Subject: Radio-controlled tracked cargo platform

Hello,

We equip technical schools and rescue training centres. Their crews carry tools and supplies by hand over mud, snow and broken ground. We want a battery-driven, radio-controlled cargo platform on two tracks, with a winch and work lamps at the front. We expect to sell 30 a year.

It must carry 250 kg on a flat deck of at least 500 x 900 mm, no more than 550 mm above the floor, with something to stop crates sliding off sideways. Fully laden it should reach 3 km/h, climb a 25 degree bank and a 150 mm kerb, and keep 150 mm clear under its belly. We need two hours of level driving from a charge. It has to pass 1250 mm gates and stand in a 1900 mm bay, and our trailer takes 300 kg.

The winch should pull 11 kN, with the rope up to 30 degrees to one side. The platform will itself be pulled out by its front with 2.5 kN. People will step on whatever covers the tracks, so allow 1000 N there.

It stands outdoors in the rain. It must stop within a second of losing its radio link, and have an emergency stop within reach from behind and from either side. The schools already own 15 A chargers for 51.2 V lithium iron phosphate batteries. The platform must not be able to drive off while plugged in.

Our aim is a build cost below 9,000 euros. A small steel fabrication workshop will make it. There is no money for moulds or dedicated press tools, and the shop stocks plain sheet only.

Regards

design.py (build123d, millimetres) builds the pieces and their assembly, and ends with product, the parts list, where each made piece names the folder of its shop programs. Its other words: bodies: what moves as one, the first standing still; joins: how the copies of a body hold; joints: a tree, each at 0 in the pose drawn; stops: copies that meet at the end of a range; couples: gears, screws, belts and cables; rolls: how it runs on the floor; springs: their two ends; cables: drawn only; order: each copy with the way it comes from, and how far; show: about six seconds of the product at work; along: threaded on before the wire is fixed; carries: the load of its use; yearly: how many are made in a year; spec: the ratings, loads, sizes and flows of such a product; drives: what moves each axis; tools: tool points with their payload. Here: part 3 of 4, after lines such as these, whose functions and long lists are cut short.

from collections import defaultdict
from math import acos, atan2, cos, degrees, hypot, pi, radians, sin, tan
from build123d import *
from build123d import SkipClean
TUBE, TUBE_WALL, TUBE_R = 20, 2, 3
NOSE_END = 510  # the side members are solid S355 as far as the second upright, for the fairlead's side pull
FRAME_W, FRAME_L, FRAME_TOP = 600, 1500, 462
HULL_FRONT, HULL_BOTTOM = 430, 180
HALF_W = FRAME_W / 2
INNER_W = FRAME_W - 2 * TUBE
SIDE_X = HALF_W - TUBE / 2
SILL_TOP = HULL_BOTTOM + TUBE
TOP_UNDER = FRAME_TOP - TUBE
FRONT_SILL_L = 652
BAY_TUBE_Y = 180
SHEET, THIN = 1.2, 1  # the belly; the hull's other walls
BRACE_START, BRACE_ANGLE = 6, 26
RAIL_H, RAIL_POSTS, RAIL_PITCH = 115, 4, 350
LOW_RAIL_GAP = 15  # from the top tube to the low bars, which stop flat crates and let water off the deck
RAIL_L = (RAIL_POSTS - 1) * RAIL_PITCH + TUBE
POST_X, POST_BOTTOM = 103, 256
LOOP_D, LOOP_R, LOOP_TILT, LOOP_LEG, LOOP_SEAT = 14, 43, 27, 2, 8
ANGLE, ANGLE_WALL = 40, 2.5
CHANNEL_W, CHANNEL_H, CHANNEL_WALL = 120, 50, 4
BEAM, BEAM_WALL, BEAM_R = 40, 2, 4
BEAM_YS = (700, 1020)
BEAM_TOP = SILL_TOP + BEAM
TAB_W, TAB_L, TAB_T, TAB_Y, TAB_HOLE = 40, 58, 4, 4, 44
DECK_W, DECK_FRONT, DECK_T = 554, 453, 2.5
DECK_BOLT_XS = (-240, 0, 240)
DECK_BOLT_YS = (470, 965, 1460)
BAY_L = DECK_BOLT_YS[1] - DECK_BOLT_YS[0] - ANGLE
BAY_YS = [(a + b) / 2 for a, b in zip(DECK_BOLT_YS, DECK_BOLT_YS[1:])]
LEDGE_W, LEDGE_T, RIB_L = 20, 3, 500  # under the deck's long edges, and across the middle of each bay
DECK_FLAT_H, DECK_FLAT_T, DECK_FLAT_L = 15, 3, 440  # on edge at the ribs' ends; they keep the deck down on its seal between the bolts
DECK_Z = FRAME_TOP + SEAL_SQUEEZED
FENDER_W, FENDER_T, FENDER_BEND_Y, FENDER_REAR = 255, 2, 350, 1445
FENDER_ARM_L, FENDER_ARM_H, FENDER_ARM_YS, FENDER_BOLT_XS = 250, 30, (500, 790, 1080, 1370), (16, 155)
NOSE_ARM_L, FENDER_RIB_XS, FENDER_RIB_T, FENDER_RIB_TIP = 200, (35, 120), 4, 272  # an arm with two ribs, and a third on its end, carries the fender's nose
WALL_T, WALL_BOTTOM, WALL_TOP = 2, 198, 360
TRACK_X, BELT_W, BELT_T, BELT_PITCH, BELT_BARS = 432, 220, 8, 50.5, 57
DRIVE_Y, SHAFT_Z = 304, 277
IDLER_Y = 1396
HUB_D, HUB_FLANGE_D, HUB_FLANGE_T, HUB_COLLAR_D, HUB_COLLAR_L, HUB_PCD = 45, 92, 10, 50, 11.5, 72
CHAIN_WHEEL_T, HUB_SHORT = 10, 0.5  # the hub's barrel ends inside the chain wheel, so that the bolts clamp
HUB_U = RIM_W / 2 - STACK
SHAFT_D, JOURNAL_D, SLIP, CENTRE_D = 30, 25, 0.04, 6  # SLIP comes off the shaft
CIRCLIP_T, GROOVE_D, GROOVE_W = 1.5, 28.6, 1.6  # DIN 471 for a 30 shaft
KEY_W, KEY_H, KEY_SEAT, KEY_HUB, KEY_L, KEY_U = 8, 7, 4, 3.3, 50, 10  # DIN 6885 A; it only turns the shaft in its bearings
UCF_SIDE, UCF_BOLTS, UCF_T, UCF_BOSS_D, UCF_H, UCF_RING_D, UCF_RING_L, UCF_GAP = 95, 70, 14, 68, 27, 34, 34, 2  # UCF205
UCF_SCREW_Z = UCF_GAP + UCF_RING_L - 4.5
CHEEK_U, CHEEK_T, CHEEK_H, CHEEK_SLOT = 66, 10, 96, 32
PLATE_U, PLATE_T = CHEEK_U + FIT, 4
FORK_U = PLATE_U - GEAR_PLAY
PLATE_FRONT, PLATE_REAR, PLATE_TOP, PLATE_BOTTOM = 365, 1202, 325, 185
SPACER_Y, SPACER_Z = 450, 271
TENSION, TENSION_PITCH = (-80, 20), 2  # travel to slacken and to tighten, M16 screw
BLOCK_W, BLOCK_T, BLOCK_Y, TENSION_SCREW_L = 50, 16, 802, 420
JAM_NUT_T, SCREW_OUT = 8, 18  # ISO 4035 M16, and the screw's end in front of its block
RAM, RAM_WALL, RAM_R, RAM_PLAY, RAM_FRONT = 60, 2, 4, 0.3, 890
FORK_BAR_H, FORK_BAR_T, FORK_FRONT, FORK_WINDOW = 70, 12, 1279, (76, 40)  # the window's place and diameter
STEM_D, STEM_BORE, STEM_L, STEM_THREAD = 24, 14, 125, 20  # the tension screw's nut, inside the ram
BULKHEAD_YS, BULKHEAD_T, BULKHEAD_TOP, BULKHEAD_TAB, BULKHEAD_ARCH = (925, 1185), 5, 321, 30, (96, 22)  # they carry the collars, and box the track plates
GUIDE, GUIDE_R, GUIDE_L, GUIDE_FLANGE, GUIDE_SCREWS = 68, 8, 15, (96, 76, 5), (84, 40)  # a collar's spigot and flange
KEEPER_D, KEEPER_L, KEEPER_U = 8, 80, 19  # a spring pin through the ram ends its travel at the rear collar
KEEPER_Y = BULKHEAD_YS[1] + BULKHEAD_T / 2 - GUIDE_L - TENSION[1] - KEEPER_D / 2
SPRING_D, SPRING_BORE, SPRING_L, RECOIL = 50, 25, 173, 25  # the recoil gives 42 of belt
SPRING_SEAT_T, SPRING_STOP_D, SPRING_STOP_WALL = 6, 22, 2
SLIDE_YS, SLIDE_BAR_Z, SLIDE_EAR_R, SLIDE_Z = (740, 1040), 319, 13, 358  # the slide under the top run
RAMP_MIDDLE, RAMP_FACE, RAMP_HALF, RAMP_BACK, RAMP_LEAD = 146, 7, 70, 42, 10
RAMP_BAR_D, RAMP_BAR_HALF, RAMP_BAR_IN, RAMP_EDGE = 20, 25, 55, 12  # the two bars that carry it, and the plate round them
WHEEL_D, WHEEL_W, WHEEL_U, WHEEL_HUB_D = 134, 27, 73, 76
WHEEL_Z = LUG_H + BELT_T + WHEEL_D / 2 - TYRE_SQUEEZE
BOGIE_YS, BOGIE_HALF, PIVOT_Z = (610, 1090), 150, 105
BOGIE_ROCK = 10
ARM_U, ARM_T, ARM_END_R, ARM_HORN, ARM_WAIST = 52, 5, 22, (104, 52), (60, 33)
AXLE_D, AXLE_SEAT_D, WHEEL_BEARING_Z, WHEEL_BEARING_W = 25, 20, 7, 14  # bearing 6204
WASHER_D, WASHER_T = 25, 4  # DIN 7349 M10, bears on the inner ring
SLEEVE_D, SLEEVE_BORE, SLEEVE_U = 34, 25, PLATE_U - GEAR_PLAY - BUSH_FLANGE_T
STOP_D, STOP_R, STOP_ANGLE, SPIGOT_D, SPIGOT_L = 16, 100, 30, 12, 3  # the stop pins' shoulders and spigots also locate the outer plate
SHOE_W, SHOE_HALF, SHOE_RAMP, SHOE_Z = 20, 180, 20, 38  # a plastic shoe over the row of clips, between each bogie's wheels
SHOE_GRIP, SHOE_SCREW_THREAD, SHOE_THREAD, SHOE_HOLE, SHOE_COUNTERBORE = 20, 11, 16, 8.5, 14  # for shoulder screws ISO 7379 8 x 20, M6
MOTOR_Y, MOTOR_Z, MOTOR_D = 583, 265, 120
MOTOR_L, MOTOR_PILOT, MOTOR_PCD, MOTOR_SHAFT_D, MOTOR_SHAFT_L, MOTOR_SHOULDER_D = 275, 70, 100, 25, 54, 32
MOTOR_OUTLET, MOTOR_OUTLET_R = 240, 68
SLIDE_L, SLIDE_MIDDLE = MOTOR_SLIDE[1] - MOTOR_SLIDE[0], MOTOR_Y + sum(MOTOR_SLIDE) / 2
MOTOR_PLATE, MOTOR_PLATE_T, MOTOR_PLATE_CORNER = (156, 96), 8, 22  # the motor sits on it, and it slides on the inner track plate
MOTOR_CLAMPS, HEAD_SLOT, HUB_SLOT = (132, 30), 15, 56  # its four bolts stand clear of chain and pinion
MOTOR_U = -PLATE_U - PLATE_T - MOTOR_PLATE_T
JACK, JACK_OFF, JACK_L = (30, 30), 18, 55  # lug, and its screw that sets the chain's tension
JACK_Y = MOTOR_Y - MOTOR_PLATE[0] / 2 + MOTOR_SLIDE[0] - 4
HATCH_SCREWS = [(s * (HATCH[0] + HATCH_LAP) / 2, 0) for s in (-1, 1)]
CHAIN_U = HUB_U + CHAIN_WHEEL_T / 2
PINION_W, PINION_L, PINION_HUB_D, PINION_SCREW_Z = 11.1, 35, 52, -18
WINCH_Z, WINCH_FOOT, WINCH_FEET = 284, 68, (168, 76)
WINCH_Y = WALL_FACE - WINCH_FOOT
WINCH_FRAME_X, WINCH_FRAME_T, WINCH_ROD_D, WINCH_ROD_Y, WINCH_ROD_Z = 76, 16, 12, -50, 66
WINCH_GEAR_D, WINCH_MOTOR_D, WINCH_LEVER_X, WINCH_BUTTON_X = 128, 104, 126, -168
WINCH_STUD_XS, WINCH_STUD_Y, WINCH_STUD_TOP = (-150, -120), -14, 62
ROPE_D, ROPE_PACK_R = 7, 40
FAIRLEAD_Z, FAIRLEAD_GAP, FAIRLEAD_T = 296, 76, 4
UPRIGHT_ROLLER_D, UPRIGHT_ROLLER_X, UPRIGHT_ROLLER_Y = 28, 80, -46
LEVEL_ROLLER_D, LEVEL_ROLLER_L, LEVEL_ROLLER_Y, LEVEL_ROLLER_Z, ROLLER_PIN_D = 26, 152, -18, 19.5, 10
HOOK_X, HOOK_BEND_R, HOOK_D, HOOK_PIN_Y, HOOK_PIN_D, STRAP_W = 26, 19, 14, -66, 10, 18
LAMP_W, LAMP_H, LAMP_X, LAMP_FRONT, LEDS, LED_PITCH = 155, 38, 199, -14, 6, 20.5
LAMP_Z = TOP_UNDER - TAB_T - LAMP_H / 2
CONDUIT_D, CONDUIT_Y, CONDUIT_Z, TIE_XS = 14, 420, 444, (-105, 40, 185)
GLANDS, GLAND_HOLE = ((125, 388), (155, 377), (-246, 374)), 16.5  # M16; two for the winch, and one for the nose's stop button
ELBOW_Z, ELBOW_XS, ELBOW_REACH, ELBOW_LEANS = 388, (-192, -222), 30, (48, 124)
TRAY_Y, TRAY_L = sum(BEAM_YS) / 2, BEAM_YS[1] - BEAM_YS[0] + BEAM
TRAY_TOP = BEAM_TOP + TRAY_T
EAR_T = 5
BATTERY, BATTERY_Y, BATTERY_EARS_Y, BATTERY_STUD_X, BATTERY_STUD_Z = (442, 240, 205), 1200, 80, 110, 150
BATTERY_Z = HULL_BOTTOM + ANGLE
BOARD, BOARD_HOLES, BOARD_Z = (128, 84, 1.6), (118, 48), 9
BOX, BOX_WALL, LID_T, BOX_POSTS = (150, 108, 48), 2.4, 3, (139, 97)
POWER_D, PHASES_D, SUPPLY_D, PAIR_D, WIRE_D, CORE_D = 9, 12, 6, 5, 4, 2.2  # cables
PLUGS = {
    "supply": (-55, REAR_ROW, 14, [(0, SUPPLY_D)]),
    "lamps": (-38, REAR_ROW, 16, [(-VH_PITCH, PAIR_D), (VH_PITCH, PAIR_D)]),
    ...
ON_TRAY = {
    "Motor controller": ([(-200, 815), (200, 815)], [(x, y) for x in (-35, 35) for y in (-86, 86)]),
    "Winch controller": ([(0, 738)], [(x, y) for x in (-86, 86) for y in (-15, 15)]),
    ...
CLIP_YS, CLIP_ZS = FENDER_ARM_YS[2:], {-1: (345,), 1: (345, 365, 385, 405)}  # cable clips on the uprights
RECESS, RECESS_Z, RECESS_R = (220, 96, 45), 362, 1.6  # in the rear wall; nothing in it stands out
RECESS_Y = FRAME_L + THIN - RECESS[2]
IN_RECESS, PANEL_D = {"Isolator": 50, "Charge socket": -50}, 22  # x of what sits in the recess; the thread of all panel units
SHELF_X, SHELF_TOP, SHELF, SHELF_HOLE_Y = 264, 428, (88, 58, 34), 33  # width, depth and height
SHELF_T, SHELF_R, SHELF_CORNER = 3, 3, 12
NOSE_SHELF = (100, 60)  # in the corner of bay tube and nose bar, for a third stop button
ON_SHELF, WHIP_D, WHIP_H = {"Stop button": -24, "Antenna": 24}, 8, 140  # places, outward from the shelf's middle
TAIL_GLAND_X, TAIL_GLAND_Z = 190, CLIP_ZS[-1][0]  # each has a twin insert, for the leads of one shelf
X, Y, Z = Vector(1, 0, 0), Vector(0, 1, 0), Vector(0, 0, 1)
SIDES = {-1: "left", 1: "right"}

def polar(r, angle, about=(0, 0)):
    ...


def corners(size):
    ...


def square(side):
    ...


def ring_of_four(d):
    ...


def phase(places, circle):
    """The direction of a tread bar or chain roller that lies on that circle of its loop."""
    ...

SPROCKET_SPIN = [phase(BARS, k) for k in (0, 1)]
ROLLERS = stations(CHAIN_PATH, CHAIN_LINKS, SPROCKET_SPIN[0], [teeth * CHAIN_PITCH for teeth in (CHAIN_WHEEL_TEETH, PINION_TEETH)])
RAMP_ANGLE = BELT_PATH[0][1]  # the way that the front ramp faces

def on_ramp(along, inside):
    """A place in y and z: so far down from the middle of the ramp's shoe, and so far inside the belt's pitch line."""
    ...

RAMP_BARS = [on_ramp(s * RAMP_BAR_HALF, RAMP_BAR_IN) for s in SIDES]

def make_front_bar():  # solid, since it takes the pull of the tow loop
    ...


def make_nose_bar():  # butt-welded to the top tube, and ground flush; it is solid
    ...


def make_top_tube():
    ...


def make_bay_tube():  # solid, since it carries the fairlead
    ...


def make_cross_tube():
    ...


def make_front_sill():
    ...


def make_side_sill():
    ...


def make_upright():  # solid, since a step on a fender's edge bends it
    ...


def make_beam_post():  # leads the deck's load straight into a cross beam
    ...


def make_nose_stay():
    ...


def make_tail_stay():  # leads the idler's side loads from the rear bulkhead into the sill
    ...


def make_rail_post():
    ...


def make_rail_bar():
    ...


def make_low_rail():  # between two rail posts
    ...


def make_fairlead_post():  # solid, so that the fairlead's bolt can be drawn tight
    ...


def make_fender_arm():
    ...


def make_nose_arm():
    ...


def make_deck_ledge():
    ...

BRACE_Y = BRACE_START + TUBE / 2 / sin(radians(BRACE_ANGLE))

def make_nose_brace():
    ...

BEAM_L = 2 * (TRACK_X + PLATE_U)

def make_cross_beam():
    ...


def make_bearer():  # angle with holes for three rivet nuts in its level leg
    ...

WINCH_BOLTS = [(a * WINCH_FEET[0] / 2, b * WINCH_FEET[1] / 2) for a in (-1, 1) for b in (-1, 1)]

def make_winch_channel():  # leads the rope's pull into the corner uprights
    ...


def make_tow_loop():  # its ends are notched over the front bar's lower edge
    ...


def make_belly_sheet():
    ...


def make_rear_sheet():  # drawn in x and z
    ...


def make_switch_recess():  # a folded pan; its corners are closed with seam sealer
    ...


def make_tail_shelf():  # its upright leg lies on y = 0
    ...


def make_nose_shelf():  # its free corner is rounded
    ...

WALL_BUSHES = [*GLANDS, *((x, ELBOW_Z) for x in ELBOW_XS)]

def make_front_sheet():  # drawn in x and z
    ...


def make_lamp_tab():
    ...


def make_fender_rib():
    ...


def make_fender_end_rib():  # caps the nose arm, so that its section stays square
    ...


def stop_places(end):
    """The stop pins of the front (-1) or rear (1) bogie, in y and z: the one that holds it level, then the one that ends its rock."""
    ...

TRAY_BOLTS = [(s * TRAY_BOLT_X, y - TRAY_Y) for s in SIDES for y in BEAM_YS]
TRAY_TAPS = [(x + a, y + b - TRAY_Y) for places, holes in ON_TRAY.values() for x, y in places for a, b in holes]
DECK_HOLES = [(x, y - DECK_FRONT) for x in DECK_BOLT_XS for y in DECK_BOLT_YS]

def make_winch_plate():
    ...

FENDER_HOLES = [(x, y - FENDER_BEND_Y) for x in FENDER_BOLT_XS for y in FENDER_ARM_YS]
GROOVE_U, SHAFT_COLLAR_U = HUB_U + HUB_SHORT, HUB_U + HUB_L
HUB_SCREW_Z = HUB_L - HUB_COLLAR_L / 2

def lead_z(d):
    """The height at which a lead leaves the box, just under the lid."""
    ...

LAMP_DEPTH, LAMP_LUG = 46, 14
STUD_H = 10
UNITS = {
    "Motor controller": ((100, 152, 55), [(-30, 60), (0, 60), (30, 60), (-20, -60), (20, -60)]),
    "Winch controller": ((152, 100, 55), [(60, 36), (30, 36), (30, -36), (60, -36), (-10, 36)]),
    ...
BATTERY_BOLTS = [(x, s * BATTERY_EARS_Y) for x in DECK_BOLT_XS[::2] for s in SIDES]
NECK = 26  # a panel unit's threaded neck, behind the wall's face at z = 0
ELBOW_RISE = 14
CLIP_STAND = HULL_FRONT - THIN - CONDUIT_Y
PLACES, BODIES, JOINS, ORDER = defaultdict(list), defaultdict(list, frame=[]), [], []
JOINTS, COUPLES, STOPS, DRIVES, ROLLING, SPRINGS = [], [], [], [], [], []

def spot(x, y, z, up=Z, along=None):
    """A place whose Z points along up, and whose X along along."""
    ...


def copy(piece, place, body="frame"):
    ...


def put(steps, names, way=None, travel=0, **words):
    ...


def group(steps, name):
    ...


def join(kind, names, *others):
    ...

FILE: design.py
def hinge(name, on, at, axis=X, **words):
    JOINTS.append({"name": name, "type": "hinge", "on": on, "moves": name, "at": list(at), "axis": list(axis), **words})
    return name


def slide(name, on, at, travel):
    return hinge(name, on, at, Y, type="slide", range=list(travel))


def track_x(s, u):
    return s * (TRACK_X + u)


def on_track(s, u, y, z, way=1, spin=0):
    """A place in a track, with Z outward (way 1) or inward, and X turned by spin from the tail's direction."""
    return spot(track_x(s, u), y, z, X * s * way, Vector(0, *polar(1, spin)))


def between(s, u0, u1, y=0, z=0, along=Y):
    """The place of a piece that fills u0 to u1 of a track, with its Z toward +x."""
    return spot(min(track_x(s, u0), track_x(s, u1)), y, z, X, along)


# ---------------------------------------------------------------- the weldment (MIG fillets; stitches on the sheets)
# Every lap and seam of the hull is closed with seam sealer before coating. The beams are tacked only when the inner track plates are on them.
FRONT_Y, REAR_Y = HULL_FRONT + TUBE / 2, FRAME_L - TUBE / 2
SILL_Z, TOP_Z, RAIL_Z = HULL_BOTTOM + TUBE / 2, FRAME_TOP - TUBE / 2, FRAME_TOP + RAIL_H - TUBE / 2


def across(y, z):
    return spot(-INNER_W / 2, y, z, X)


def bearer(y, top, way):
    """Its level leg lies on top, centred on y; its upright leg faces the nose for way 1."""
    return spot(way * INNER_W / 2, y - way * ANGLE / 2, top, X * -way, Y * way)


belly = put(ORDER, copy("Belly sheet", spot(0, (HULL_FRONT + FRAME_L) / 2, HULL_BOTTOM - SHEET)))
front_sill = put(ORDER, copy("Front sill", spot(-FRONT_SILL_L / 2, FRONT_Y, SILL_Z, X)), Z, 30)
sills = put(ORDER, [copy("Side sill", spot(s * SIDE_X, HULL_FRONT + TUBE, SILL_Z, Y)) for s in SIDES], Z, 30)
rear_sill = put(ORDER, copy("Cross tube", across(REAR_Y, SILL_Z)), Z, 30)
battery_bearers = put(ORDER, [copy("Bearer", bearer(BATTERY_Y + s * BATTERY_EARS_Y, BATTERY_Z, -s)) for s in SIDES], Z, 50)
uprights = {s: put(ORDER, [copy("Upright", spot(s * SIDE_X, y, SILL_TOP)) for y in (FRONT_Y, *FENDER_ARM_YS, REAR_Y)], Z, 50) for s in SIDES}
side_sheets = {s: put(ORDER, copy("Side sheet", spot(min(s * HALF_W, s * (HALF_W + THIN)), 0, 0, X)), X * s, 40) for s in SIDES}
beams = put(ORDER, [copy("Cross beam", spot(-BEAM_L / 2, y, SILL_TOP + BEAM / 2, X)) for y in BEAM_YS], X, BEAM_L)
beam_posts = {s: put(ORDER, [copy("Beam post", spot(s * SIDE_X, y, BEAM_TOP)) for y in BEAM_YS], X * -s, 40) for s in SIDES}
channel = put(ORDER, copy("Winch channel", spot(-INNER_W / 2, HULL_FRONT, WINCH_Z, X, -Z)), -Y, 60)
top_tubes = put(ORDER, [copy("Top tube", spot(s * SIDE_X, NOSE_END, TOP_Z, Y)) for s in SIDES], Z, 30)
nose_bars = put(ORDER, [copy("Nose bar", spot(s * SIDE_X, TUBE, TOP_Z, Y)) for s in SIDES], Z, 30)

bay_tube, front_tube, rear_tube = put(ORDER, [copy(piece, across(y, TOP_Z)) for piece, y in (("Bay tube", BAY_TUBE_Y), ("Cross tube", FRONT_Y), ("Cross tube", REAR_Y))], Z, 30)
front_bar = put(ORDER, copy("Front bar", spot(-HALF_W, TUBE / 2, TOP_Z, X)), -Y, 30)
deck_bearers = put(ORDER, [copy("Bearer", bearer(y, FRAME_TOP, way)) for y, way in zip(DECK_BOLT_YS, (1, 1, -1))], Z, 50)
join("weld", [front_sill, rear_sill, *battery_bearers, *beams], *sills)
join("weld", [front_sill, rear_sill, *sills], belly)
join("weld", [front_bar, bay_tube, front_tube, deck_bearers[0]], *nose_bars)
join("weld", [*deck_bearers[1:], rear_tube], *top_tubes)
join("weld", channel, uprights[-1][0], uprights[1][0])
join("weld", deck_bearers[0], front_tube)
join("weld", deck_bearers[-1], rear_tube)
for s, top_tube in zip(SIDES, top_tubes):
    for k, y in enumerate(BAY_YS):
        ledge = put(ORDER, copy("Deck ledge", spot(s * (INNER_W - LEDGE_W) / 2, y - BAY_L / 2, FRAME_TOP - LEDGE_T / 2, Y)), Z, 30)
        join("weld", ledge, top_tube, *deck_bearers[k:k + 2])

winch_plate = put(ORDER, copy("Winch plate", spot(0, HULL_FRONT, WALL_BOTTOM, -Y)), -Y, 30)
front_sheet = put(ORDER, copy("Front sheet", spot(0, HULL_FRONT, 0, -Y)), -Y, 30)
rear_sheet = put(ORDER, copy("Rear sheet", spot(0, FRAME_L + THIN, 0, -Y)), Y, 30)
join("weld", put(ORDER, copy("Switch recess", spot(0, RECESS_Y, RECESS_Z, Y)), Y, 60), rear_sheet)
SHELF_PLACES = {s: spot(s * SHELF_X, FRAME_L + THIN, SHELF_TOP - SHELF_T) for s in SIDES}
join("weld", put(ORDER, [copy("Tail shelf", place) for place in SHELF_PLACES.values()], Y, 30), rear_sheet)
join("weld", [winch_plate, front_sheet], uprights[-1][0], uprights[1][0])
join("weld", front_sheet, front_tube, winch_plate)
join("weld", rear_sheet, rear_sill, rear_tube, uprights[-1][-1], uprights[1][-1])

posts = put(ORDER, [copy("Fairlead post", spot(s * POST_X, BAY_TUBE_Y, POST_BOTTOM)) for s in SIDES], -Z, 30)
tabs = put(ORDER, [copy("Lamp tab", spot(s * LAMP_X, TAB_Y, TOP_UNDER - TAB_T)) for s in SIDES], -Z, 30)
LOOP_WAY = Vector(0, *polar(1, -90 - LOOP_TILT))
tow_loop = put(ORDER, copy("Tow loop", spot(0, 0, TOP_UNDER, X.cross(LOOP_WAY))), LOOP_WAY, 30)
join("weld", posts, bay_tube)
NOSE_SHELF_PLACE = spot(-(INNER_W - NOSE_SHELF[0]) / 2, BAY_TUBE_Y - (TUBE + NOSE_SHELF[1]) / 2, FRAME_TOP - SHELF_T)
join("weld", put(ORDER, copy("Nose shelf", NOSE_SHELF_PLACE), Z, 30), bay_tube, nose_bars[0])
join("weld", [*tabs, tow_loop], front_bar)

inner_plates, outer_plates, nose_cheeks, blocks, stop_pins, rails, fender_arms = {}, {}, {}, {}, {}, {}, {}
for s, sill, top_tube, nose_bar in zip(SIDES, sills, top_tubes, nose_bars):
    out = X * s
    join("weld", [top_tube, *uprights[s][:2]], nose_bar)
    join("weld", uprights[s][2:] + beam_posts[s], top_tube)
    for post, beam in zip(beam_posts[s], beams):
        join("weld", post, beam)
    join("weld", uprights[s][1:], sill)
    join("weld", uprights[s][0], front_sill)
    slope = Vector(0, *polar(1, -BRACE_ANGLE))
    brace = put(ORDER, copy("Nose brace", spot(s * SIDE_X, BRACE_Y, TOP_UNDER, slope, X.cross(slope))), out, 30)
    join("weld", brace, nose_bar, winch_plate)
    rail_posts = put(ORDER, [copy("Rail post", spot(s * SIDE_X, FRONT_Y + k * RAIL_PITCH, FRAME_TOP)) for k in range(RAIL_POSTS)], Z, 30)
    rails[s] = put(ORDER, copy("Rail bar", spot(s * SIDE_X, HULL_FRONT, RAIL_Z, Y)), Z, 30)
    for k, pair in enumerate(zip(rail_posts, rail_posts[1:])):
        low_rail = copy("Low rail", spot(s * SIDE_X, FRONT_Y + k * RAIL_PITCH + TUBE / 2, FRAME_TOP + LOW_RAIL_GAP + TUBE / 2, Y))
        join("weld", put(ORDER, low_rail, out, 30), *pair)
    join("weld", rail_posts[0], nose_bar, rails[s])
    join("weld", rail_posts[1:], top_tube, rails[s])
    fender_arms[s] = put(ORDER, [copy("Fender arm", spot(s * HALF_W, y, TOP_UNDER - FENDER_ARM_H / 2, out, Y * s)) for y in FENDER_ARM_YS], out, 30)
    for arm, upright in zip(fender_arms[s], uprights[s][1:]):
        join("weld", arm, upright)
    nose_arm = put(ORDER, copy("Nose arm", spot(s * HALF_W, FRONT_Y, TOP_UNDER - FENDER_ARM_H / 2, out, Y * s)), out, 30)
    ribs = put(ORDER, [copy("Fender rib", spot(s * (HALF_W + x) - FENDER_RIB_T / 2, 0, 0, X)) for x in FENDER_RIB_XS], Z, 40)
    end_rib = put(ORDER, copy("Fender end rib", spot(s * (HALF_W + NOSE_ARM_L + FENDER_RIB_T / 2) - FENDER_RIB_T / 2, 0, 0, X)), out, 20)
    join("weld", [*ribs, end_rib, uprights[s][0]], nose_arm)
    tail_stay = put(ORDER, copy("Tail stay", spot(s * INNER_W / 2, BULKHEAD_YS[1], SILL_TOP + TUBE / 2, out)), out, 90)
    join("weld", tail_stay, sill, side_sheets[s])
    stay = put(ORDER, copy("Nose stay", spot(s * HALF_W, FRONT_Y, SILL_TOP + TUBE / 2, out)), out, 70)
    join("weld", stay, uprights[s][0])
    join("weld", side_sheets[s], sill, *uprights[s], *beam_posts[s], *beams)
    inner_plates[s] = put(ORDER, copy("Inner track plate", between(s, -PLATE_U - PLATE_T, -PLATE_U)), out, 160)
    join("weld", inner_plates[s], stay, tail_stay, *beams)
    lug = put(ORDER, copy("Jack lug", spot(track_x(s, -PLATE_U - PLATE_T), JACK_Y, MOTOR_Z, -Y, -out)), Z, 100)
    join("weld", lug, inner_plates[s])
    spacer = copy("Plate spacer", between(s, -PLATE_U, PLATE_U, SPACER_Y, SPACER_Z))
    blocks[s] = copy("Tension block", between(s, -PLATE_U, PLATE_U, BLOCK_Y, SHAFT_Z, Z))
    stop_pins[s] = {end: [copy("Stop pin", on_track(s, 0, y, z)) for y, z in stop_places(end)] for end in SIDES}
    ties = [spacer, blocks[s], *stop_pins[s][-1], *stop_pins[s][1], *[copy("Slide bar", on_track(s, 0, y, SLIDE_BAR_Z, spin=90)) for y in SLIDE_YS],
            *[copy("Ramp bar", on_track(s, 0, y, z, spin=RAMP_ANGLE)) for y, z in RAMP_BARS],
            *[copy("Ram bulkhead", spot(track_x(s, 0), y + BULKHEAD_T / 2, SHAFT_Z, -Y)) for y in BULKHEAD_YS]]
    put(ORDER, ties, out, 150)
    outer_plates[s] = put(ORDER, copy("Outer track plate", between(s, PLATE_U, PLATE_U + PLATE_T)), out, 30)
    join("weld", ties, inner_plates[s], outer_plates[s])
    join("weld", outer_plates[s], *beams)
    nose_cheeks[s] = put(ORDER, [copy("Nose cheek", between(s, w * CHEEK_U, w * (CHEEK_U - CHEEK_T), DRIVE_Y, SHAFT_Z)) for w in SIDES], -Y, 70)
    join("weld", nose_cheeks[s][0], inner_plates[s])
    join("weld", nose_cheeks[s][1], outer_plates[s])

# ---------------------------------------------------------------- after coating: rivet nuts, tube ends, winch, fairlead and lamps
seats = [(bearer_name, (x, y, FRAME_TOP)) for bearer_name, y in zip(deck_bearers, DECK_BOLT_YS) for x in DECK_BOLT_XS]
seats += [(battery_bearers[y > 0], (x, BATTERY_Y + y, BATTERY_Z)) for x, y in BATTERY_BOLTS]
seats += [(beams[y > 0], (x, TRAY_Y + y, BEAM_TOP)) for x, y in TRAY_BOLTS]
seats += [(arm, (s * (HALF_W + x), y, TOP_UNDER)) for s in SIDES for arm, y in zip(fender_arms[s], FENDER_ARM_YS) for x in FENDER_BOLT_XS]
for rivet_nut, (seat, _) in zip(put(ORDER, [copy("Rivet nut", spot(*at)) for _, at in seats], Z, 20), seats):
    join("crimp", rivet_nut, seat)
for s in SIDES:
    for y, way in ((HULL_FRONT, -Y), (HULL_FRONT + RAIL_L, Y)):
        join("press", put(ORDER, copy("Tube plug", spot(s * SIDE_X, y, RAIL_Z, way)), way, 20), rails[s])
    for y, upright in zip(CLIP_YS, uprights[s][3:]):
        join("glue", put(ORDER, [copy("Conduit clip", spot(s * INNER_W / 2, y, z, X * -s)) for z in CLIP_ZS[s]], X * -s, 25), upright)
put(ORDER, [copy("Gland", spot(x, HULL_FRONT - THIN, z, -Y)) for x, z in GLANDS], -Y, 30)
ELBOW_WAYS = [Vector(cos(radians(a)), 0, sin(radians(a))) for a in ELBOW_LEANS]
put(ORDER, [copy("Conduit elbow", spot(x, HULL_FRONT - THIN, ELBOW_Z, -Y, way)) for x, way in zip(ELBOW_XS, ELBOW_WAYS)], -Y, 30)
put(ORDER, [copy("Gland nut", spot(x, HULL_FRONT, z, Y)) for x, z in WALL_BUSHES], path=[[0, 100, 0], [0, 0, 200]])
for y, upright in zip(FENDER_ARM_YS[:2], uprights[-1][1:3]):  # for the lead of the nose's stop button
    join("glue", put(ORDER, copy("Conduit clip", spot(-INNER_W / 2, y, GLANDS[2][1], X)), X, 25), upright)
clips = put(ORDER, [copy("Conduit clip", spot(x, HULL_FRONT - THIN, CONDUIT_Z, -Y)) for x in TIE_XS], -Y, 30)
join("glue", clips, front_sheet)
LANE_X = INNER_W / 2 - CONDUIT_D
join("glue", put(ORDER, [copy("Conduit clip", spot(s * LANE_X, BAY_TUBE_Y, TOP_UNDER, -Z, Y)) for s in SIDES], -Z, 30), bay_tube)

WINCH = Vector(0, WINCH_Y, WINCH_Z)
LEVER = WINCH + Vector(WINCH_LEVER_X, -WINCH_GEAR_D / 2 - 5, 0)
winch = copy("Winch", spot(*WINCH))
rods = [copy("Winch rod", spot(0, WINCH_Y + WINCH_ROD_Y, WINCH_Z + s * WINCH_ROD_Z, X)) for s in SIDES]
socket = copy("Winch socket", spot(WINCH_BUTTON_X, WINCH_Y - WINCH_MOTOR_D / 2, WINCH_Z, -Y))
drum = copy("Winch drum", spot(*WINCH, X), hinge("winch drum", "frame", WINCH))
lever = copy("Winch lever", spot(*LEVER, -Y), hinge("free-spool lever", "frame", LEVER, Y, holds_by=["Winch lever-1", winch]))
HOOK_ROD = WINCH + Vector(HOOK_X, WINCH_ROD_Y, WINCH_ROD_Z)
HOOK = HOOK_ROD + Y * (WINCH_ROD_D / 2 + HOOK_D / 2 - HOOK_BEND_R)
HOOK_PIN = HOOK + Y * HOOK_PIN_Y
hook = copy("Hook", spot(*HOOK), hinge("hook", "frame", HOOK_ROD, slack=True))
strap = copy("Pull strap", spot(*HOOK_PIN), hinge("pull strap", "hook", HOOK_PIN, slack=True))
put(ORDER, [winch, *rods, socket, drum, lever, hook, strap], path=[[0, -15, 0], [0, 0, -300]])
put(ORDER, [copy("Bolt M10x25", spot(x, HULL_FRONT + CHANNEL_WALL, WINCH_Z + z, Y)) for x, z in WINCH_BOLTS], path=[[0, 100, 0], [0, 0, 350]])
# The winch controller limits the current, and so the drum's torque: 330 N m is 11 kN on the first layer of rope, and less on the others.
DRIVES.append({"joint": "winch drum", "by": [winch, drum], "rated": 330, "peak": 330, "speed": 75, "brake": True})

FAIRLEAD = Vector(0, BAY_TUBE_Y - TUBE / 2, FAIRLEAD_Z)
fairlead = [copy("Fairlead", spot(*FAIRLEAD))]
for s, side in SIDES.items():
    at = FAIRLEAD + Vector(s * UPRIGHT_ROLLER_X, UPRIGHT_ROLLER_Y, 0)
    fairlead += [copy("Roller pin", spot(*at)), copy("Upright roller", spot(*at), hinge(f"{side} roller", "frame", at, Z))]
    at = FAIRLEAD + Vector(0, LEVEL_ROLLER_Y, s * LEVEL_ROLLER_Z)
    fairlead += [copy("Level roller", spot(*at, X), hinge("upper roller" if s > 0 else "lower roller", "frame", at))]
put(ORDER, fairlead, -Y, 60)
put(ORDER, [copy("Fairlead bolt", spot(s * POST_X, FAIRLEAD.Y - FAIRLEAD_T, FAIRLEAD_Z, -Y, Z)) for s in SIDES], -Y, 220)
put(ORDER, [copy("Lock nut M10", spot(s * POST_X, FAIRLEAD.Y + TUBE, FAIRLEAD_Z, Y)) for s in SIDES], Y, 25)

for s in SIDES:
    place = spot(s * LAMP_X, LAMP_FRONT, LAMP_Z, -Y)
    lamp, *optics = put(ORDER, [copy(piece, place) for piece in ("Lamp", "Lamp reflector", "Lamp lens")], -Y, 90)
    join("glue", optics, lamp)
    put(ORDER, copy("Bolt M8x30", spot(s * LAMP_X, TAB_Y + TAB_HOLE, TOP_UNDER)), Z, 60)
    put(ORDER, copy("Lock nut M8", spot(s * LAMP_X, TAB_Y + TAB_HOLE, TOP_UNDER - TAB_T - LAMP_LUG, -Z)), -Z, 30)
put(ORDER, copy("Stop button", NOSE_SHELF_PLACE * Pos(Z=SHELF_T)), Z, 80)
put(ORDER, copy("Panel nut M22", NOSE_SHELF_PLACE * spot(0, 0, 0, -Z)), -Z, 40)

# ---------------------------------------------------------------- the tray, built on the bench
bench = group(ORDER, "tray")
tray = put(bench, copy("Tray", spot(0, TRAY_Y, BEAM_TOP)))
for piece, (places, holes) in ON_TRAY.items():
    put(bench, [copy(piece, spot(x, y, TRAY_TOP)) for x, y in places], Z, 180)
put(bench, [copy("Screw M4x10", spot(x, TRAY_Y + y, TRAY_TOP + EAR_T)) for x, y in TRAY_TAPS], Z, 180)
BOX_AT = Vector(*ON_TRAY["Control box"][0][0], TRAY_TOP)
put(bench, copy("Control board", spot(*BOX_AT + Z * BOARD_Z)), Z, 60)
put(bench, [copy("Tapping screw", spot(*BOX_AT + Vector(*p, BOARD_Z + BOARD[2]))) for p in corners(BOARD_HOLES)], Z, 60)
put(ORDER, "@tray", path=[[0, 0, 4], [0, -130, 0], [0, 0, 350]])
put(ORDER, [copy("Bolt M8x20", spot(x, TRAY_Y + y, TRAY_TOP)) for x, y in TRAY_BOLTS], Z, 240)


# ---------------------------------------------------------------- running gear
def sprocket_shaft(steps, name, s, y, spin, body, carrier, driven):
    """A shaft with its sprocket and both bearings, built on the bench; gives the sprocket and the chain wheel."""
    out, radial, bench = X * s, Vector(0, *polar(1, spin)), group(steps, name)
    middle, face = Vector(track_x(s, 0), y, SHAFT_Z), CHEEK_U if driven else FORK_U

    def at(u, way=1):
        return on_track(s, u, y, SHAFT_Z, way, spin)

    put(bench, copy("Sprocket shaft", at(0), body))
    put(bench, copy("Key", spot(*middle + out * KEY_U + radial * (SHAFT_D / 2 - KEY_SEAT), radial, X), body), radial, 15)
    put(bench, copy("Sprocket hub", at(HUB_U), body), -out, 160)
    put(bench, copy("Circlip", at(GROOVE_U - CIRCLIP_T), body), in_place="opened")
    put(bench, copy("Set screw M6x10", spot(*middle + out * (HUB_U + HUB_SCREW_Z) - radial * ((SHAFT_D - SLIP) / 2 + 10), -radial), body), -radial, 40)
    sprocket = put(bench, copy("Track sprocket", at(0), body), -out, 140)
    put(bench, [copy("Sprocket sleeve", at(HUB_U + CHAIN_WHEEL_T) * Pos(*p), body) for p in ring_of_four(HUB_PCD)], -out, 70)
    chain_wheel = put(bench, copy("Chain wheel", at(CHAIN_U), body), -out, 80) if driven else None
    bolt, seat = ("Bolt M8x70", HUB_U) if driven else ("Bolt M8x60", HUB_U + CHAIN_WHEEL_T)
    put(bench, [copy(bolt, at(seat) * spot(*p, 0, -Z), body) for p in ring_of_four(HUB_PCD)], -out, 90)
    for w in SIDES:
        put(bench, [copy("Flange bearing", on_track(s, w * face, y, SHAFT_Z, w), carrier), copy("Bearing ring", at(w * face, w), body)], out * w, 45)
        put(bench, copy("Set screw M6x6", spot(*middle + out * w * (face + UCF_SCREW_Z) + radial * ((JOURNAL_D - SLIP / 2) / 2 + 6), radial), body), radial, 15)
    put(steps, "@" + name, -Y if driven else Y, 170)
    for w, row in square(2):
        put(steps, [copy("Bolt M10x25", on_track(s, w * (face + UCF_T), y + e * UCF_BOLTS / 2, SHAFT_Z + row * UCF_BOLTS / 2, w), carrier) for e in SIDES],
            path=[list(out * w * 27), [0, 0, row * 40], [0, -350 if driven else 350, 0]])
    return sprocket, chain_wheel


def screw_shoe(steps, piece, s, face, up, seat, bars=BOGIE_HALF, body="frame"):
    """A shoe and its two screws. face: the middle of its running face, in y and z; up: the way to its bars, which begin at the height seat."""
    place = spot(track_x(s, 0), *face, X, up.cross(X))
    put(steps, copy(piece, place * Pos(Z=-SHOE_W / 2), body), -up, 40)
    put(steps, [copy("Shoulder screw", place * spot(e * bars, seat - SHOE_GRIP, 0, -Y), body) for e in SIDES], -up, 60)


def bogie(name, s, end):
    """The front (-1) or rear (1) bogie with four wheels, built on the bench and lifted in; gives its wheels' joints and tyres."""
    out, y, bench, wheels = X * s, BOGIE_YS[end > 0], group(ORDER, name), []
    rock = (0, -end * BOGIE_ROCK)
    hinge(name, "frame", (track_x(s, 0), y, PIVOT_Z), range=sorted(rock))
    sleeve = put(bench, copy("Bogie sleeve", on_track(s, 0, y, PIVOT_Z), name))
    arms = [copy("Bogie arm", between(s, w * ARM_U, w * (ARM_U + ARM_T), y, PIVOT_Z), name) for w in SIDES]
    for w, arm in zip(SIDES, arms):
        put(bench, arm, out * w, 20)
    axles = put(bench, [copy("Wheel axle", on_track(s, 0, y + e * BOGIE_HALF, WHEEL_Z, spin=-90), name) for e in SIDES], out, 170)
    join("weld", arms, sleeve, *axles)
    STOPS.extend({"joint": name, "at": angle, "between": [arms[0], pin]} for angle, pin in zip(rock, stop_pins[s][end]))
    screw_shoe(bench, "Bogie shoe", s, (y, SHOE_Z), Z, WHEEL_Z - SHOE_Z - AXLE_D / 2, body=name)
    for w in SIDES:
        join("press", put(bench, copy("Bogie bush", on_track(s, w * SLEEVE_U, y, PIVOT_Z, w), name), out * w, 35), sleeve)
        for e in SIDES:
            place = on_track(s, w * WHEEL_U, y + e * BOGIE_HALF, WHEEL_Z, w)
            joint = hinge(f"{SIDES[s]} wheel {len(PLACES['Wheel tyre']) % 8 + 1}", name, place.position)
            tyre = copy("Wheel tyre", place, joint)
            put(bench, [tyre, copy("Wheel hub", place, joint), copy("Wheel bearing", place, name)], out * w, 35)
            for piece, z in (("Wheel washer", 0), ("Bolt M10x25", WASHER_T)):
                put(bench, copy(piece, place * Pos(Z=WHEEL_BEARING_Z + WHEEL_BEARING_W + z), name), out * w, 35)
            wheels.append((joint, tyre))
    put(bench, copy("Bogie pin", on_track(s, 0, y, PIVOT_Z)), out, 160)
    put(ORDER, "@" + name, -Z, 100)
    for w in SIDES:
        put(ORDER, copy("Bolt M10x25", on_track(s, w * (PLATE_U + PLATE_T), y, PIVOT_Z, w)), out * w, 35)
    return wheels


for s, side in SIDES.items():
    out, belt = X * s, f"Track belt-{len(PLACES['Track belt']) + 1}"
    drive = hinge(f"{side} track", "frame", (track_x(s, 0), DRIVE_Y, SHAFT_Z))
    rotor = hinge(f"{side} motor", "frame", (track_x(s, 0), MOTOR_Y, MOTOR_Z))

    # motor plate, and the gear motor from inside the hull
    def clamp_bolts(e):
        put(ORDER, [copy("Bolt M8x16", on_track(s, -PLATE_U, MOTOR_Y + a, MOTOR_Z + b)) for a, b in corners(MOTOR_CLAMPS) if a * e > 0], out, 170)

    put(ORDER, copy("Motor plate", between(s, MOTOR_U, MOTOR_U + MOTOR_PLATE_T, MOTOR_Y, MOTOR_Z)), path=[[-s * 10, 0, 0], [0, 30, 70], [0, 0, 260]])
    clamp_bolts(1)
    collar = put(ORDER, copy("Motor collar", spot(s * (HALF_W + THIN), MOTOR_Y, MOTOR_Z, out)), path=[[s * 15, 0, 0], [0, 30, 70], [0, 0, 260]])
    spin = phase(ROLLERS, 1)
    motor = copy("Gear motor", on_track(s, MOTOR_U, MOTOR_Y, MOTOR_Z, spin=90))
    output = copy("Motor shaft", on_track(s, MOTOR_U, MOTOR_Y, MOTOR_Z, spin=spin), rotor)
    put(ORDER, [motor, output], path=[[-s * 150, 0, 0], [0, 0, 300]])
    join("press", collar, motor)
    put(ORDER, [copy("Screw M8x20", on_track(s, MOTOR_U + MOTOR_PLATE_T, MOTOR_Y + a, MOTOR_Z + b)) for a, b in ring_of_four(MOTOR_PCD)], out, 170)
    pinion = put(ORDER, copy("Pinion", on_track(s, CHAIN_U, MOTOR_Y, MOTOR_Z, spin=spin), rotor), out, 160)
    radial = Vector(0, *polar(-1, spin))
    put(ORDER, copy("Set screw M6x10", spot(*Vector(track_x(s, CHAIN_U + PINION_SCREW_Z), MOTOR_Y, MOTOR_Z) + radial * (MOTOR_SHAFT_D / 2 - SLIP / 4 + 10), radial), rotor), radial, 20)
    jack = Vector(track_x(s, -PLATE_U - PLATE_T - JACK_OFF), MOTOR_Y - MOTOR_D / 2 - JACK_L, MOTOR_Z)
    put(ORDER, copy("Jack nut", spot(jack.X, JACK_Y - CHEEK_T, MOTOR_Z, -Y, Z)), -Y, 20)
    put(ORDER, copy("Jack screw", spot(*jack, -Y)), -Y, 60)

    # drive shaft and chain; the motor plate is clamped once the chain is set
    sprocket, chain_wheel = sprocket_shaft(ORDER, f"{side} drive shaft", s, DRIVE_Y, SPROCKET_SPIN[0], drive, "frame", True)
    chain = put(ORDER, copy("Chain", spot(track_x(s, CHAIN_U), 0, 0)), in_place="wound")
    clamp_bolts(-1)
    put(ORDER, copy("Hatch cover", on_track(s, PLATE_U + PLATE_T, SLIDE_MIDDLE, MOTOR_Z)), out, 20)
    put(ORDER, [copy("Screw M4x6", on_track(s, PLATE_U + PLATE_T + THIN, SLIDE_MIDDLE + a, MOTOR_Z + b)) for a, b in HATCH_SCREWS], out, 20)
    screw_shoe(ORDER, "Ramp shoe", s, on_ramp(0, RAMP_FACE), Vector(0, *polar(-1, RAMP_ANGLE)), RAMP_BAR_IN - RAMP_FACE - RAMP_BAR_D / 2, RAMP_BAR_HALF)
    COUPLES.append({"follows": rotor, "drive": drive, "between": [pinion, chain_wheel], "belt": chain})
    ROLLING.append([drive, sprocket])
    DRIVES.append({"joint": drive, "by": [motor, output], "rated": 122, "peak": 244, "speed": 640, "brake": True})

    # the ram's collars drop in behind their bulkheads
    for y in BULKHEAD_YS:
        place = spot(track_x(s, 0), y + BULKHEAD_T / 2, SHAFT_Z, -Y)
        ram_collar = put(ORDER, copy("Ram collar", place), path=[[0, GUIDE_L + 5, 0], [0, 0, 300]])
        put(ORDER, [copy("Screw M4x10", place * spot(*p, -GUIDE_FLANGE[2], -Z)) for p in corners(GUIDE_SCREWS)], Y, 20)

    # The tension screw is a threaded rod with two pairs of jammed nuts. The rear pair preloads the spring, which draws the front pair against the block.
    # Turning the screw moves the fork; a pull beyond the preload pushes fork and screw forward together.
    head, foot, seat = (Vector(track_x(s, 0), BLOCK_Y + y, SHAFT_Z) for y in (-BLOCK_T / 2, BLOCK_T / 2, BLOCK_T / 2 + SPRING_L))
    recoil = slide(f"{side} recoil", "frame", foot, (-RECOIL, 0))
    turn = hinge(f"{side} tension screw", recoil, head, Y, range=sorted(-travel * 360 / TENSION_PITCH for travel in TENSION))
    screw = put(ORDER, copy("Tension screw", spot(*head - Y * SCREW_OUT, -Y), turn), Y, TENSION_SCREW_L + 120)
    head_nuts = [put(ORDER, copy("Jam nut", spot(*head - Y * JAM_NUT_T * k, -Y), turn), path=[[0, -SCREW_OUT - 4, 0], [0, 0, 350]]) for k in (0, 1)]
    spring = put(ORDER, copy("Recoil spring", spot(*foot, Y), recoil), Y, TENSION_SCREW_L)
    bench = group(ORDER, recoil)
    spring_seat = put(bench, copy("Spring seat", spot(*seat, Y), recoil))
    spring_stop = put(bench, copy("Spring stop", spot(*foot + Y * RECOIL, Y), recoil), -Y, 20)
    join("weld", spring_stop, spring_seat)
    put(ORDER, "@" + recoil, Y, TENSION_SCREW_L)
    for k in (0, 1):
        put(ORDER, copy("Jam nut", spot(*seat + Y * (SPRING_SEAT_T + JAM_NUT_T * k), Y), turn), Y, TENSION_SCREW_L - SPRING_L)
    SPRINGS.append({"copy": spring, "from": ["frame", list(foot)], "to": [recoil, list(seat)]})
    STOPS.extend({"joint": recoil, "at": travel, "between": [piece, blocks[s]]} for travel, piece in ((-RECOIL, spring_stop), (0, head_nuts[0])))
    fork = slide(f"{side} tension fork", recoil, (track_x(s, 0), sum(BULKHEAD_YS) / 2, SHAFT_Z), TENSION)
    idler = hinge(f"{side} idler", fork, (track_x(s, 0), IDLER_Y, SHAFT_Z))
    bench = group(ORDER, fork)
    bar = put(bench, copy("Fork bar", between(s, CHEEK_T - FORK_U, FORK_U - CHEEK_T, FORK_FRONT + FORK_BAR_T / 2, SHAFT_Z, Z), fork))
    stem = put(bench, copy("Fork stem", spot(track_x(s, 0), FORK_FRONT - STEM_L, SHAFT_Z, Y), fork), -Y, 20)
    ram = put(bench, copy("Fork ram", spot(track_x(s, 0), RAM_FRONT, SHAFT_Z, Y), fork), -Y, STEM_L + 20)
    join("weld", [stem, ram], bar)
    for w in SIDES:
        cheek_name = copy("Fork cheek", between(s, w * FORK_U, w * (FORK_U - CHEEK_T), IDLER_Y, SHAFT_Z, -Y), fork)
        join("weld", put(bench, cheek_name, out * w, 20), bar)
    idler_sprocket, _ = sprocket_shaft(bench, f"{side} idler shaft", s, IDLER_Y, SPROCKET_SPIN[1], idler, fork, False)
    put(ORDER, "@" + fork, Y, PLATE_REAR - RAM_FRONT + 30)
    keeper = put(ORDER, copy("Keeper pin", spot(track_x(s, 0) + KEEPER_U, KEEPER_Y, SHAFT_Z), fork), Z, 120)
    join("press", keeper, ram)
    STOPS.extend({"joint": fork, "at": travel, "between": pair} for travel, pair in zip(TENSION, ([ram, blocks[s]], [keeper, ram_collar])))
    COUPLES.append({"follows": fork, "drive": turn, "ratio": -TENSION_PITCH / 360, "between": [stem, screw]})
    COUPLES.append({"follows": idler, "drive": drive, "between": [idler_sprocket, sprocket], "belt": belt})
    screw_shoe(ORDER, "Top slide", s, (sum(SLIDE_YS) / 2, SLIDE_Z), -Z, SLIDE_Z - SLIDE_BAR_Z - STOP_D / 2)

    for end, (name, nearest, its_sprocket) in zip(SIDES, (("front", drive, sprocket), ("rear", idler, idler_sprocket))):
        for joint, tyre in bogie(f"{side} {name} bogie", s, end):
            COUPLES.append({"follows": joint, "drive": nearest, "between": [tyre, its_sprocket], "belt": belt})
    put(ORDER, [copy(piece, spot(track_x(s, 0), 0, 0)) for piece in ("Track belt", "Belt clips")], in_place="wound")

# ---------------------------------------------------------------- rear wall, battery, fenders and deck
for piece, x in IN_RECESS.items():
    put(ORDER, copy(piece, spot(x, RECESS_Y + THIN, RECESS_Z, Y)), Y, 80)
    put(ORDER, copy("Panel nut M22", spot(x, RECESS_Y, RECESS_Z, -Y)), path=[[0, -100, 0], [0, 0, 250]])
for s, shelf in SHELF_PLACES.items():
    for piece, x in ON_SHELF.items():
        put(ORDER, copy(piece, shelf * Pos(s * x, SHELF_HOLE_Y, SHELF_T)), Z, 80)
        put(ORDER, copy("Panel nut M22", shelf * spot(s * x, SHELF_HOLE_Y, 0, -Z)), -Z, 40)
    put(ORDER, copy("Gland", spot(s * TAIL_GLAND_X, FRAME_L + THIN, TAIL_GLAND_Z, Y)), Y, 30)
    put(ORDER, copy("Gland nut", spot(s * TAIL_GLAND_X, FRAME_L, TAIL_GLAND_Z, -Y)), path=[[0, -100, 0], [0, 0, 250]])
put(ORDER, copy("Traction battery", spot(0, BATTERY_Y, BATTERY_Z)), Z, 380)
put(ORDER, [copy("Bolt M8x20", spot(x, BATTERY_Y + y, BATTERY_Z + EAR_T)) for x, y in BATTERY_BOLTS], Z, 260)
# the harness is plugged in and tied, and then the lid closes the box's notches
put(ORDER, copy("Control lid", spot(*BOX_AT + Z * BOX[2])), Z, 200)
put(ORDER, [copy("Tapping screw", spot(*BOX_AT + Vector(*p, BOX[2] + LID_T))) for p in corners(BOX_POSTS)], Z, 200)
fenders = {}
for s, side in SIDES.items():
    fenders[s] = put(ORDER, copy(f"{side.title()} fender", spot(s * HALF_W, FENDER_BEND_Y, TOP_UNDER)), Z, 150)
    bolts = [(s * (HALF_W + x), FENDER_BEND_Y + y) for x, y in FENDER_HOLES]
    put(ORDER, [copy("Bolt M8x16", spot(*p, TOP_UNDER + FENDER_T)) for p in bolts], Z, 30)

join("glue", put(ORDER, copy("Deck seal", spot(0, DECK_FRONT, FRAME_TOP)), Z, 130), *deck_bearers)
put(ORDER, [copy("Deck washer", spot(x, DECK_FRONT + y, FRAME_TOP)) for x, y in DECK_HOLES], Z, 20)
bench = group(ORDER, "deck")
deck = put(bench, copy("Deck", spot(0, DECK_FRONT, DECK_Z)))
for y in BAY_YS:
    rib = put(bench, copy("Deck rib", spot(-RIB_L / 2, y, DECK_Z - TUBE / 2, X)), -Z, 30)
    flats = put(bench, [copy("Deck flat", spot(s * (RIB_L + DECK_FLAT_T) / 2, y - DECK_FLAT_L / 2, DECK_Z - DECK_FLAT_H / 2, Y)) for s in SIDES], -Z, 30)
    join("weld", [rib, *flats], deck)
    join("weld", flats, rib)
put(ORDER, "@deck", Z, 150)
put(ORDER, [copy("Bolt M8x20", spot(x, DECK_FRONT + y, DECK_Z + DECK_T)) for x, y in DECK_HOLES], Z, 30)


# ================================================================ cables and rope
RED_LEAD, BLACK_LEAD, SHEATH = "red plastic", "black rubber", "grey plastic"
BEND = 3.3  # radius, in diameters


def run(d, finish, *way):
    """A cable along straight runs, rounded at each corner."""
    way = [Vector(p) for p in way]
    heads = [(b - a).normalized() for a, b in zip(way, way[1:])]
    through = [(way[0], heads[0])]
    for corner, before, after in zip(way[1:], heads, heads[1:]):
        turn = radians(before.get_angle(after))
        reach = max(BEND * d * tan(turn / 2), d)
        middle = corner + (after - before).normalized() * reach * tan(turn / 4)
        through += [(corner - before * reach, before), (middle, (before + after).normalized()), (corner + after * reach, after)]
    return cable(d, finish, through + [(way[-1], heads[-1])])


def cable(d, finish, through):
    return {"d": d, "finish": finish, "through": [["frame", [round(v, 1) for v in p], [round(v, 3) for v in head]] for p, head in through]}


def stud(piece, k, side=0):
    (x, y), (body, studs) = ON_TRAY[piece][0][side], UNITS[piece]
    return Vector(x + studs[k][0], y + studs[k][1], TRAY_TOP + body[2] + STUD_H)


def over(z, *places):
    """The corners of a level run at that height, above those places."""
    return [Vector(*tuple(p)[:2], z) for p in places]


def hop(d, finish, start, end, z, *via):
    return run(d, finish, start, *over(z, start, *via, end), end)


def from_plug(name, k, clear, z, *via):
    """Lead k of a plug on the board: up to the lid, out through its notch and over its saddle, and up to z."""
    x, row, height, leads = PLUGS[name]
    plug = BOX_AT + Vector(x + leads[k][0], row, BOARD_Z + BOARD[2] + height)
    out = plug + Y * clear * row / abs(row)
    return [plug, *over(TRAY_TOP + lead_z(leads[k][1]), plug, out), *over(z, out, *via)]


def down_to(way, end):
    return [*way, *over(way[-1].Z, end), end]


def behind(piece, offset=0):
    return Vector(IN_RECESS[piece] + offset, RECESS_Y + THIN - NECK, RECESS_Z)


def clipped(s, k, to, offset=(0, 0)):
    """The straight run through the clips on one side, as far back as y = to; offset: inward and upward."""
    return [Vector(s * (INNER_W / 2 - CLIP_STAND - offset[0]), y, CLIP_ZS[s][k] + offset[1]) for y in (CLIP_YS[0] - 35, to)]


def to_socket(k):
    """Through the clips, across behind the battery, and onto one of the charge socket's three terminals."""
    offset = polar(WIRE_D, 120 * k)
    end, y = behind("Charge socket", -offset[0]) + Z * offset[1], CLIP_YS[1] + 28 - offset[0]
    return [*clipped(1, 1, y, offset), Vector(end.X, y, end.Z), end]


def to_isolator(k, offset):
    """Through the clips, and onto a terminal in the isolator's side."""
    end = behind("Isolator", PANEL_D / 2 - 1) + Vector(0, POWER_D / 2, offset)
    return [*clipped(1, k, end.Y), end]


def to_shelf(piece, s, up):
    """Through the lowest clips and a tail gland, and up from a drip loop into a unit on the shelf."""
    end = (SHELF_PLACES[s] * Pos(s * ON_SHELF[piece], SHELF_HOLE_Y, SHELF_T - NECK)).position
    gland = Vector(s * TAIL_GLAND_X, FRAME_L, TAIL_GLAND_Z + up)
    return down_to([*clipped(s, 0, CLIP_YS[1] + 30, (0, up)), gland - Y * 40, gland + Y * 50], end)


def outlet(s, offset):
    return Vector(track_x(s, MOTOR_U - MOTOR_OUTLET + offset), MOTOR_Y, MOTOR_Z + MOTOR_OUTLET_R)


MINUS, PLUS = (Vector(s * BATTERY_STUD_X, BATTERY_Y - BATTERY[1] / 2 - STUD_H, BATTERY_Z + BATTERY_STUD_Z) for s in SIDES)
LEFT, RIGHT = 0, 1
CABLES = [
    # 51.2 V
    run(POWER_D, RED_LEAD, *down_to([PLUS, PLUS - Y * 25], stud("Main fuse", 1))),
    run(POWER_D, RED_LEAD, stud("Main fuse", 0), *over(CLIP_ZS[1][3], stud("Main fuse", 0)), *to_isolator(3, 5)),
    run(POWER_D, RED_LEAD, *down_to(to_isolator(2, -5)[::-1], stud("Main contactor", 1))),
    hop(POWER_D, RED_LEAD, stud("Main contactor", 0), stud("Motor controller", 0, RIGHT), 368),
    hop(POWER_D, RED_LEAD, stud("Main contactor", 0), stud("Motor controller", 0, LEFT), 392, (120, 950), (-170, 935)),
    hop(POWER_D, RED_LEAD, stud("Main contactor", 0), stud("Winch fuse", 1), 379),
    hop(POWER_D, RED_LEAD, stud("Winch fuse", 0), stud("Winch controller", 0), 348),
    run(POWER_D, BLACK_LEAD, *down_to([MINUS, MINUS - Y * 60], stud("Motor controller", 2, LEFT))),
    run(POWER_D, BLACK_LEAD, *down_to([MINUS, MINUS - Y * 32, *over(356, (0, 955), (150, 925))], stud("Motor controller", 2, RIGHT))),
    run(POWER_D, BLACK_LEAD, *down_to([MINUS, MINUS - Y * 45, *over(405, (-40, 950))], stud("Winch controller", 1))),
    # charging, on the battery's side of the isolator
    run(WIRE_D, RED_LEAD, *down_to(to_socket(0)[::-1] + over(360, (140, 1022)) + over(340, (128, 965)), stud("Charge diode", 1))),
    hop(WIRE_D, RED_LEAD, stud("Charge diode", 0), stud("Charge fuse", 0), 300),
    hop(WIRE_D, RED_LEAD, stud("Charge fuse", 1), stud("Main fuse", 0), 312),
    run(WIRE_D, BLACK_LEAD, *down_to(to_socket(1)[::-1] + over(368, (255, 1000)), stud("Motor controller", 2, RIGHT))),
    # converter, and its 13.8 V
    hop(WIRE_D, RED_LEAD, stud("Main contactor", 1), stud("Converter fuse", 1), 352),
    hop(WIRE_D, RED_LEAD, stud("Converter fuse", 0), stud("Converter", 1), 414),
    run(WIRE_D, BLACK_LEAD, *down_to([MINUS, MINUS - Y * 16], stud("Converter", 0))),
    run(SUPPLY_D, SHEATH, *down_to(from_plug("supply", 0, 52, 330), stud("Converter", 2))),
    # what the board reads and switches
    run(PAIR_D, SHEATH, *down_to(from_plug("main contactor", 0, 64, 325, (20, 950), (115, 945)) + over(354, (165, 950)), stud("Main contactor", 2))),
    run(PAIR_D, SHEATH, *down_to(from_plug("winch", 0, 49, 335), stud("Winch controller", 4))),
    run(WIRE_D, SHEATH, *down_to(from_plug("receiver", 0, 43, 318, (-60, 940)), stud("Receiver", 1))),
    run(WIRE_D, SHEATH, *from_plug("charger inhibit", 0, 43, 318, (0, 825), (138, 815), (146, 1028)), *over(361, (235, 1024)), *to_socket(2)),
]
for s, side in zip(SIDES, (LEFT, RIGHT)):
    inboard, outboard = (4, 3) if side == LEFT else (3, 4)
    gland, winch_stud = Vector(GLANDS[side][0], HULL_FRONT, GLANDS[side][1]), WINCH + Vector(WINCH_STUD_XS[side], WINCH_STUD_Y, WINCH_STUD_TOP)
    CABLES += [
        hop(PHASES_D, BLACK_LEAD, stud("Motor controller", inboard, side), outlet(s, 0), 378),
        hop(PAIR_D, SHEATH, stud("Motor controller", outboard, side), outlet(s, 15), 358),
        run(PAIR_D, SHEATH, *down_to(from_plug("brakes", side, 49, 384, (s * 100, 890)), outlet(s, -15))),
        run(WIRE_D, SHEATH, *down_to(from_plug(f"{SIDES[s]} controller", 0, 43, 338 + 30 * side, (s * 150, 803)), stud("Motor controller", 1, side))),
        run(PAIR_D, SHEATH, *from_plug("stop buttons", side, 49, 347, (s * 50 - 55, 1022)), *to_shelf("Stop button", s, WIRE_D / 2)),
        run(WIRE_D, BLACK_LEAD, stud("Receiver", 2 * side), *over(338, stud("Receiver", 2 * side), (s * 130, 1036)), *to_shelf("Antenna", s, -PAIR_D / 2)),
        run(POWER_D, BLACK_LEAD, *down_to([stud("Winch controller", 2 + side), *over(400 + 12 * side, stud("Winch controller", 2 + side), (gland.X, 620), (gland.X, 560)),
                                           gland + Y * 60, gland - Y * 58], winch_stud)),
    ]

# The nose button's lead is tied along the left conduit, enters by its own gland, and ends at a splice in the left tail button's lead.
button_end, gland = NOSE_SHELF_PLACE.position + Z * (SHELF_T - NECK), Vector(GLANDS[2][0], HULL_FRONT, GLANDS[2][1])
lane = Vector(CLIP_STAND - INNER_W / 2, 0, gland.Z)
CABLES.append(run(PAIR_D, SHEATH, button_end, button_end - Z * 24, (-252, 200, 412), (-252, 320, 412), gland - Y * 45, gland + Y * 20,
                  lane + Y * 482, lane + Y * 825, *clipped(-1, 0, CLIP_YS[0] - 18, (0, WIRE_D / 2))))

# Each lamp's two cores run through an elbow, then in corrugated conduit along the top of the front wall and beside a nose bar.
for s, x, way in zip((1, -1), ELBOW_XS, ELBOW_WAYS):
    elbow, lane = Vector(x, HULL_FRONT - THIN - ELBOW_RISE, ELBOW_Z), s * LANE_X
    start = elbow + way * ELBOW_REACH
    rise = start + way * 58
    top = [(rise.X, CONDUIT_Y, CONDUIT_Z), (lane, CONDUIT_Y, CONDUIT_Z)] if s > 0 else [rise]
    socket_at = Vector(s * (LAMP_X + 45), LAMP_FRONT + LAMP_DEPTH, LAMP_Z)
    conduit = run(CONDUIT_D, BLACK_LEAD, start, *top, (lane, BAY_TUBE_Y + 110, TOP_Z),
                  *[(lane, BAY_TUBE_Y + e * 35, TOP_UNDER - CLIP_STAND) for e in (1, -1)], socket_at + Y * 30, socket_at)
    inside = run(CORE_D, BLACK_LEAD, *from_plug("lamps", s > 0, 40, 328 + 4 * s, (-146, 840), (-146, 690)), elbow + Y * 90, elbow, start)
    CABLES += [conduit, *(cable(CORE_D, core, [(Vector(p) + Vector(s, 0, 1) * w * CORE_D / 2, head) for _, p, head in inside["through"] + conduit["through"][1:]])
                          for w, core in zip(SIDES, (BLACK_LEAD, RED_LEAD)))]

SLEEVE_AT = [Vector(74, 174, 376), Vector(54, 200, 363)]
ROPE_WAY = [Vector(p) for p in ((0, WINCH_Y - 8, WINCH_Z + ROPE_PACK_R + ROPE_D), (0, FAIRLEAD.Y + 25, FAIRLEAD_Z + 5), (0, FAIRLEAD.Y + LEVEL_ROLLER_Y, FAIRLEAD_Z), (0, 85, 298), (2, 0, 310), (18, -65, 322), (45, -120, 348),
                                (84, -152, 386), (116, -152, 414), (144, -140, 440), (165, -110, 460), (178, -70, 474), (174, -25, 480), (165, 20, 472), (150, 70, 440),
                                (105, 145, 394))] + SLEEVE_AT + [HOOK_PIN - Y * HOOK_PIN_D]
CABLES.append(cable(ROPE_D, "steel", [(p, ((p - a).normalized() + (b - p).normalized()).normalized())
                                      for a, p, b in zip([ROPE_WAY[0] + Y, *ROPE_WAY], ROPE_WAY, [*ROPE_WAY[1:], ROPE_WAY[-1] + Y])]))
CABLES.append(run(2 * ROPE_D - 1, "aluminium", *SLEEVE_AT))


def copies(piece, shape):
    return [place * shape for place in PLACES[piece]]


if __name__ == "__main__":
    assembly = Compound(children=[
        *copies("Belly sheet", make_belly_sheet()),  # Belly sheet
        *copies("Front sill", make_front_sill()),  # Front sill
        *copies("Side sill", make_side_sill()),  # Side sill
        *copies("Cross tube", make_cross_tube()),  # Cross tube
        *copies("Bearer", make_bearer()),  # Bearer
        *copies("Cross beam", make_cross_beam()),  # Cross beam
        *copies("Upright", make_upright()),  # Upright
        *copies("Beam post", make_beam_post()),  # Beam post
        *copies("Winch channel", make_winch_channel()),  # Winch channel
        *copies("Top tube", make_top_tube()),  # Top tube
        *copies("Nose bar", make_nose_bar()),  # Nose bar
        *copies("Bay tube", make_bay_tube()),  # Bay tube
        *copies("Front bar", make_front_bar()),  # Front bar
        *copies("Deck ledge", make_deck_ledge()),  # Deck ledge
        *copies("Winch plate", make_winch_plate()),  # Winch plate
        *copies("Front sheet", make_front_sheet()),  # Front sheet
        *copies("Rear sheet", make_rear_sheet()),  # Rear sheet
        *copies("Switch recess", make_switch_recess()),  # Switch recess
        *copies("Tail shelf", make_tail_shelf()),  # Tail shelf
        *copies("Nose shelf", make_nose_shelf()),  # Nose shelf
        *copies("Fairlead post", make_fairlead_post()),  # Fairlead post
        *copies("Lamp tab", make_lamp_tab()),  # Lamp tab
        *copies("Tow loop", make_tow_loop()),  # Tow loop
        *copies("Nose brace", make_nose_brace()),  # Nose brace
        *copies("Rail post", make_rail_post()),  # Rail post
        *copies("Rail bar", make_rail_bar()),  # Rail bar
        *copies("Low rail", make_low_rail()),  # Low rail
        *copies("Fender arm", make_fender_arm()),  # Fender arm
        *copies("Nose arm", make_nose_arm()),  # Nose arm
        *copies("Fender rib", make_fender_rib()),  # Fender rib
        *copies("Fender end rib", make_fender_end_rib()),  # Fender end rib
        *copies("Tail stay", make_tail_stay()),  # Tail stay
        *copies("Nose stay", make_nose_stay()),  # Nose stay
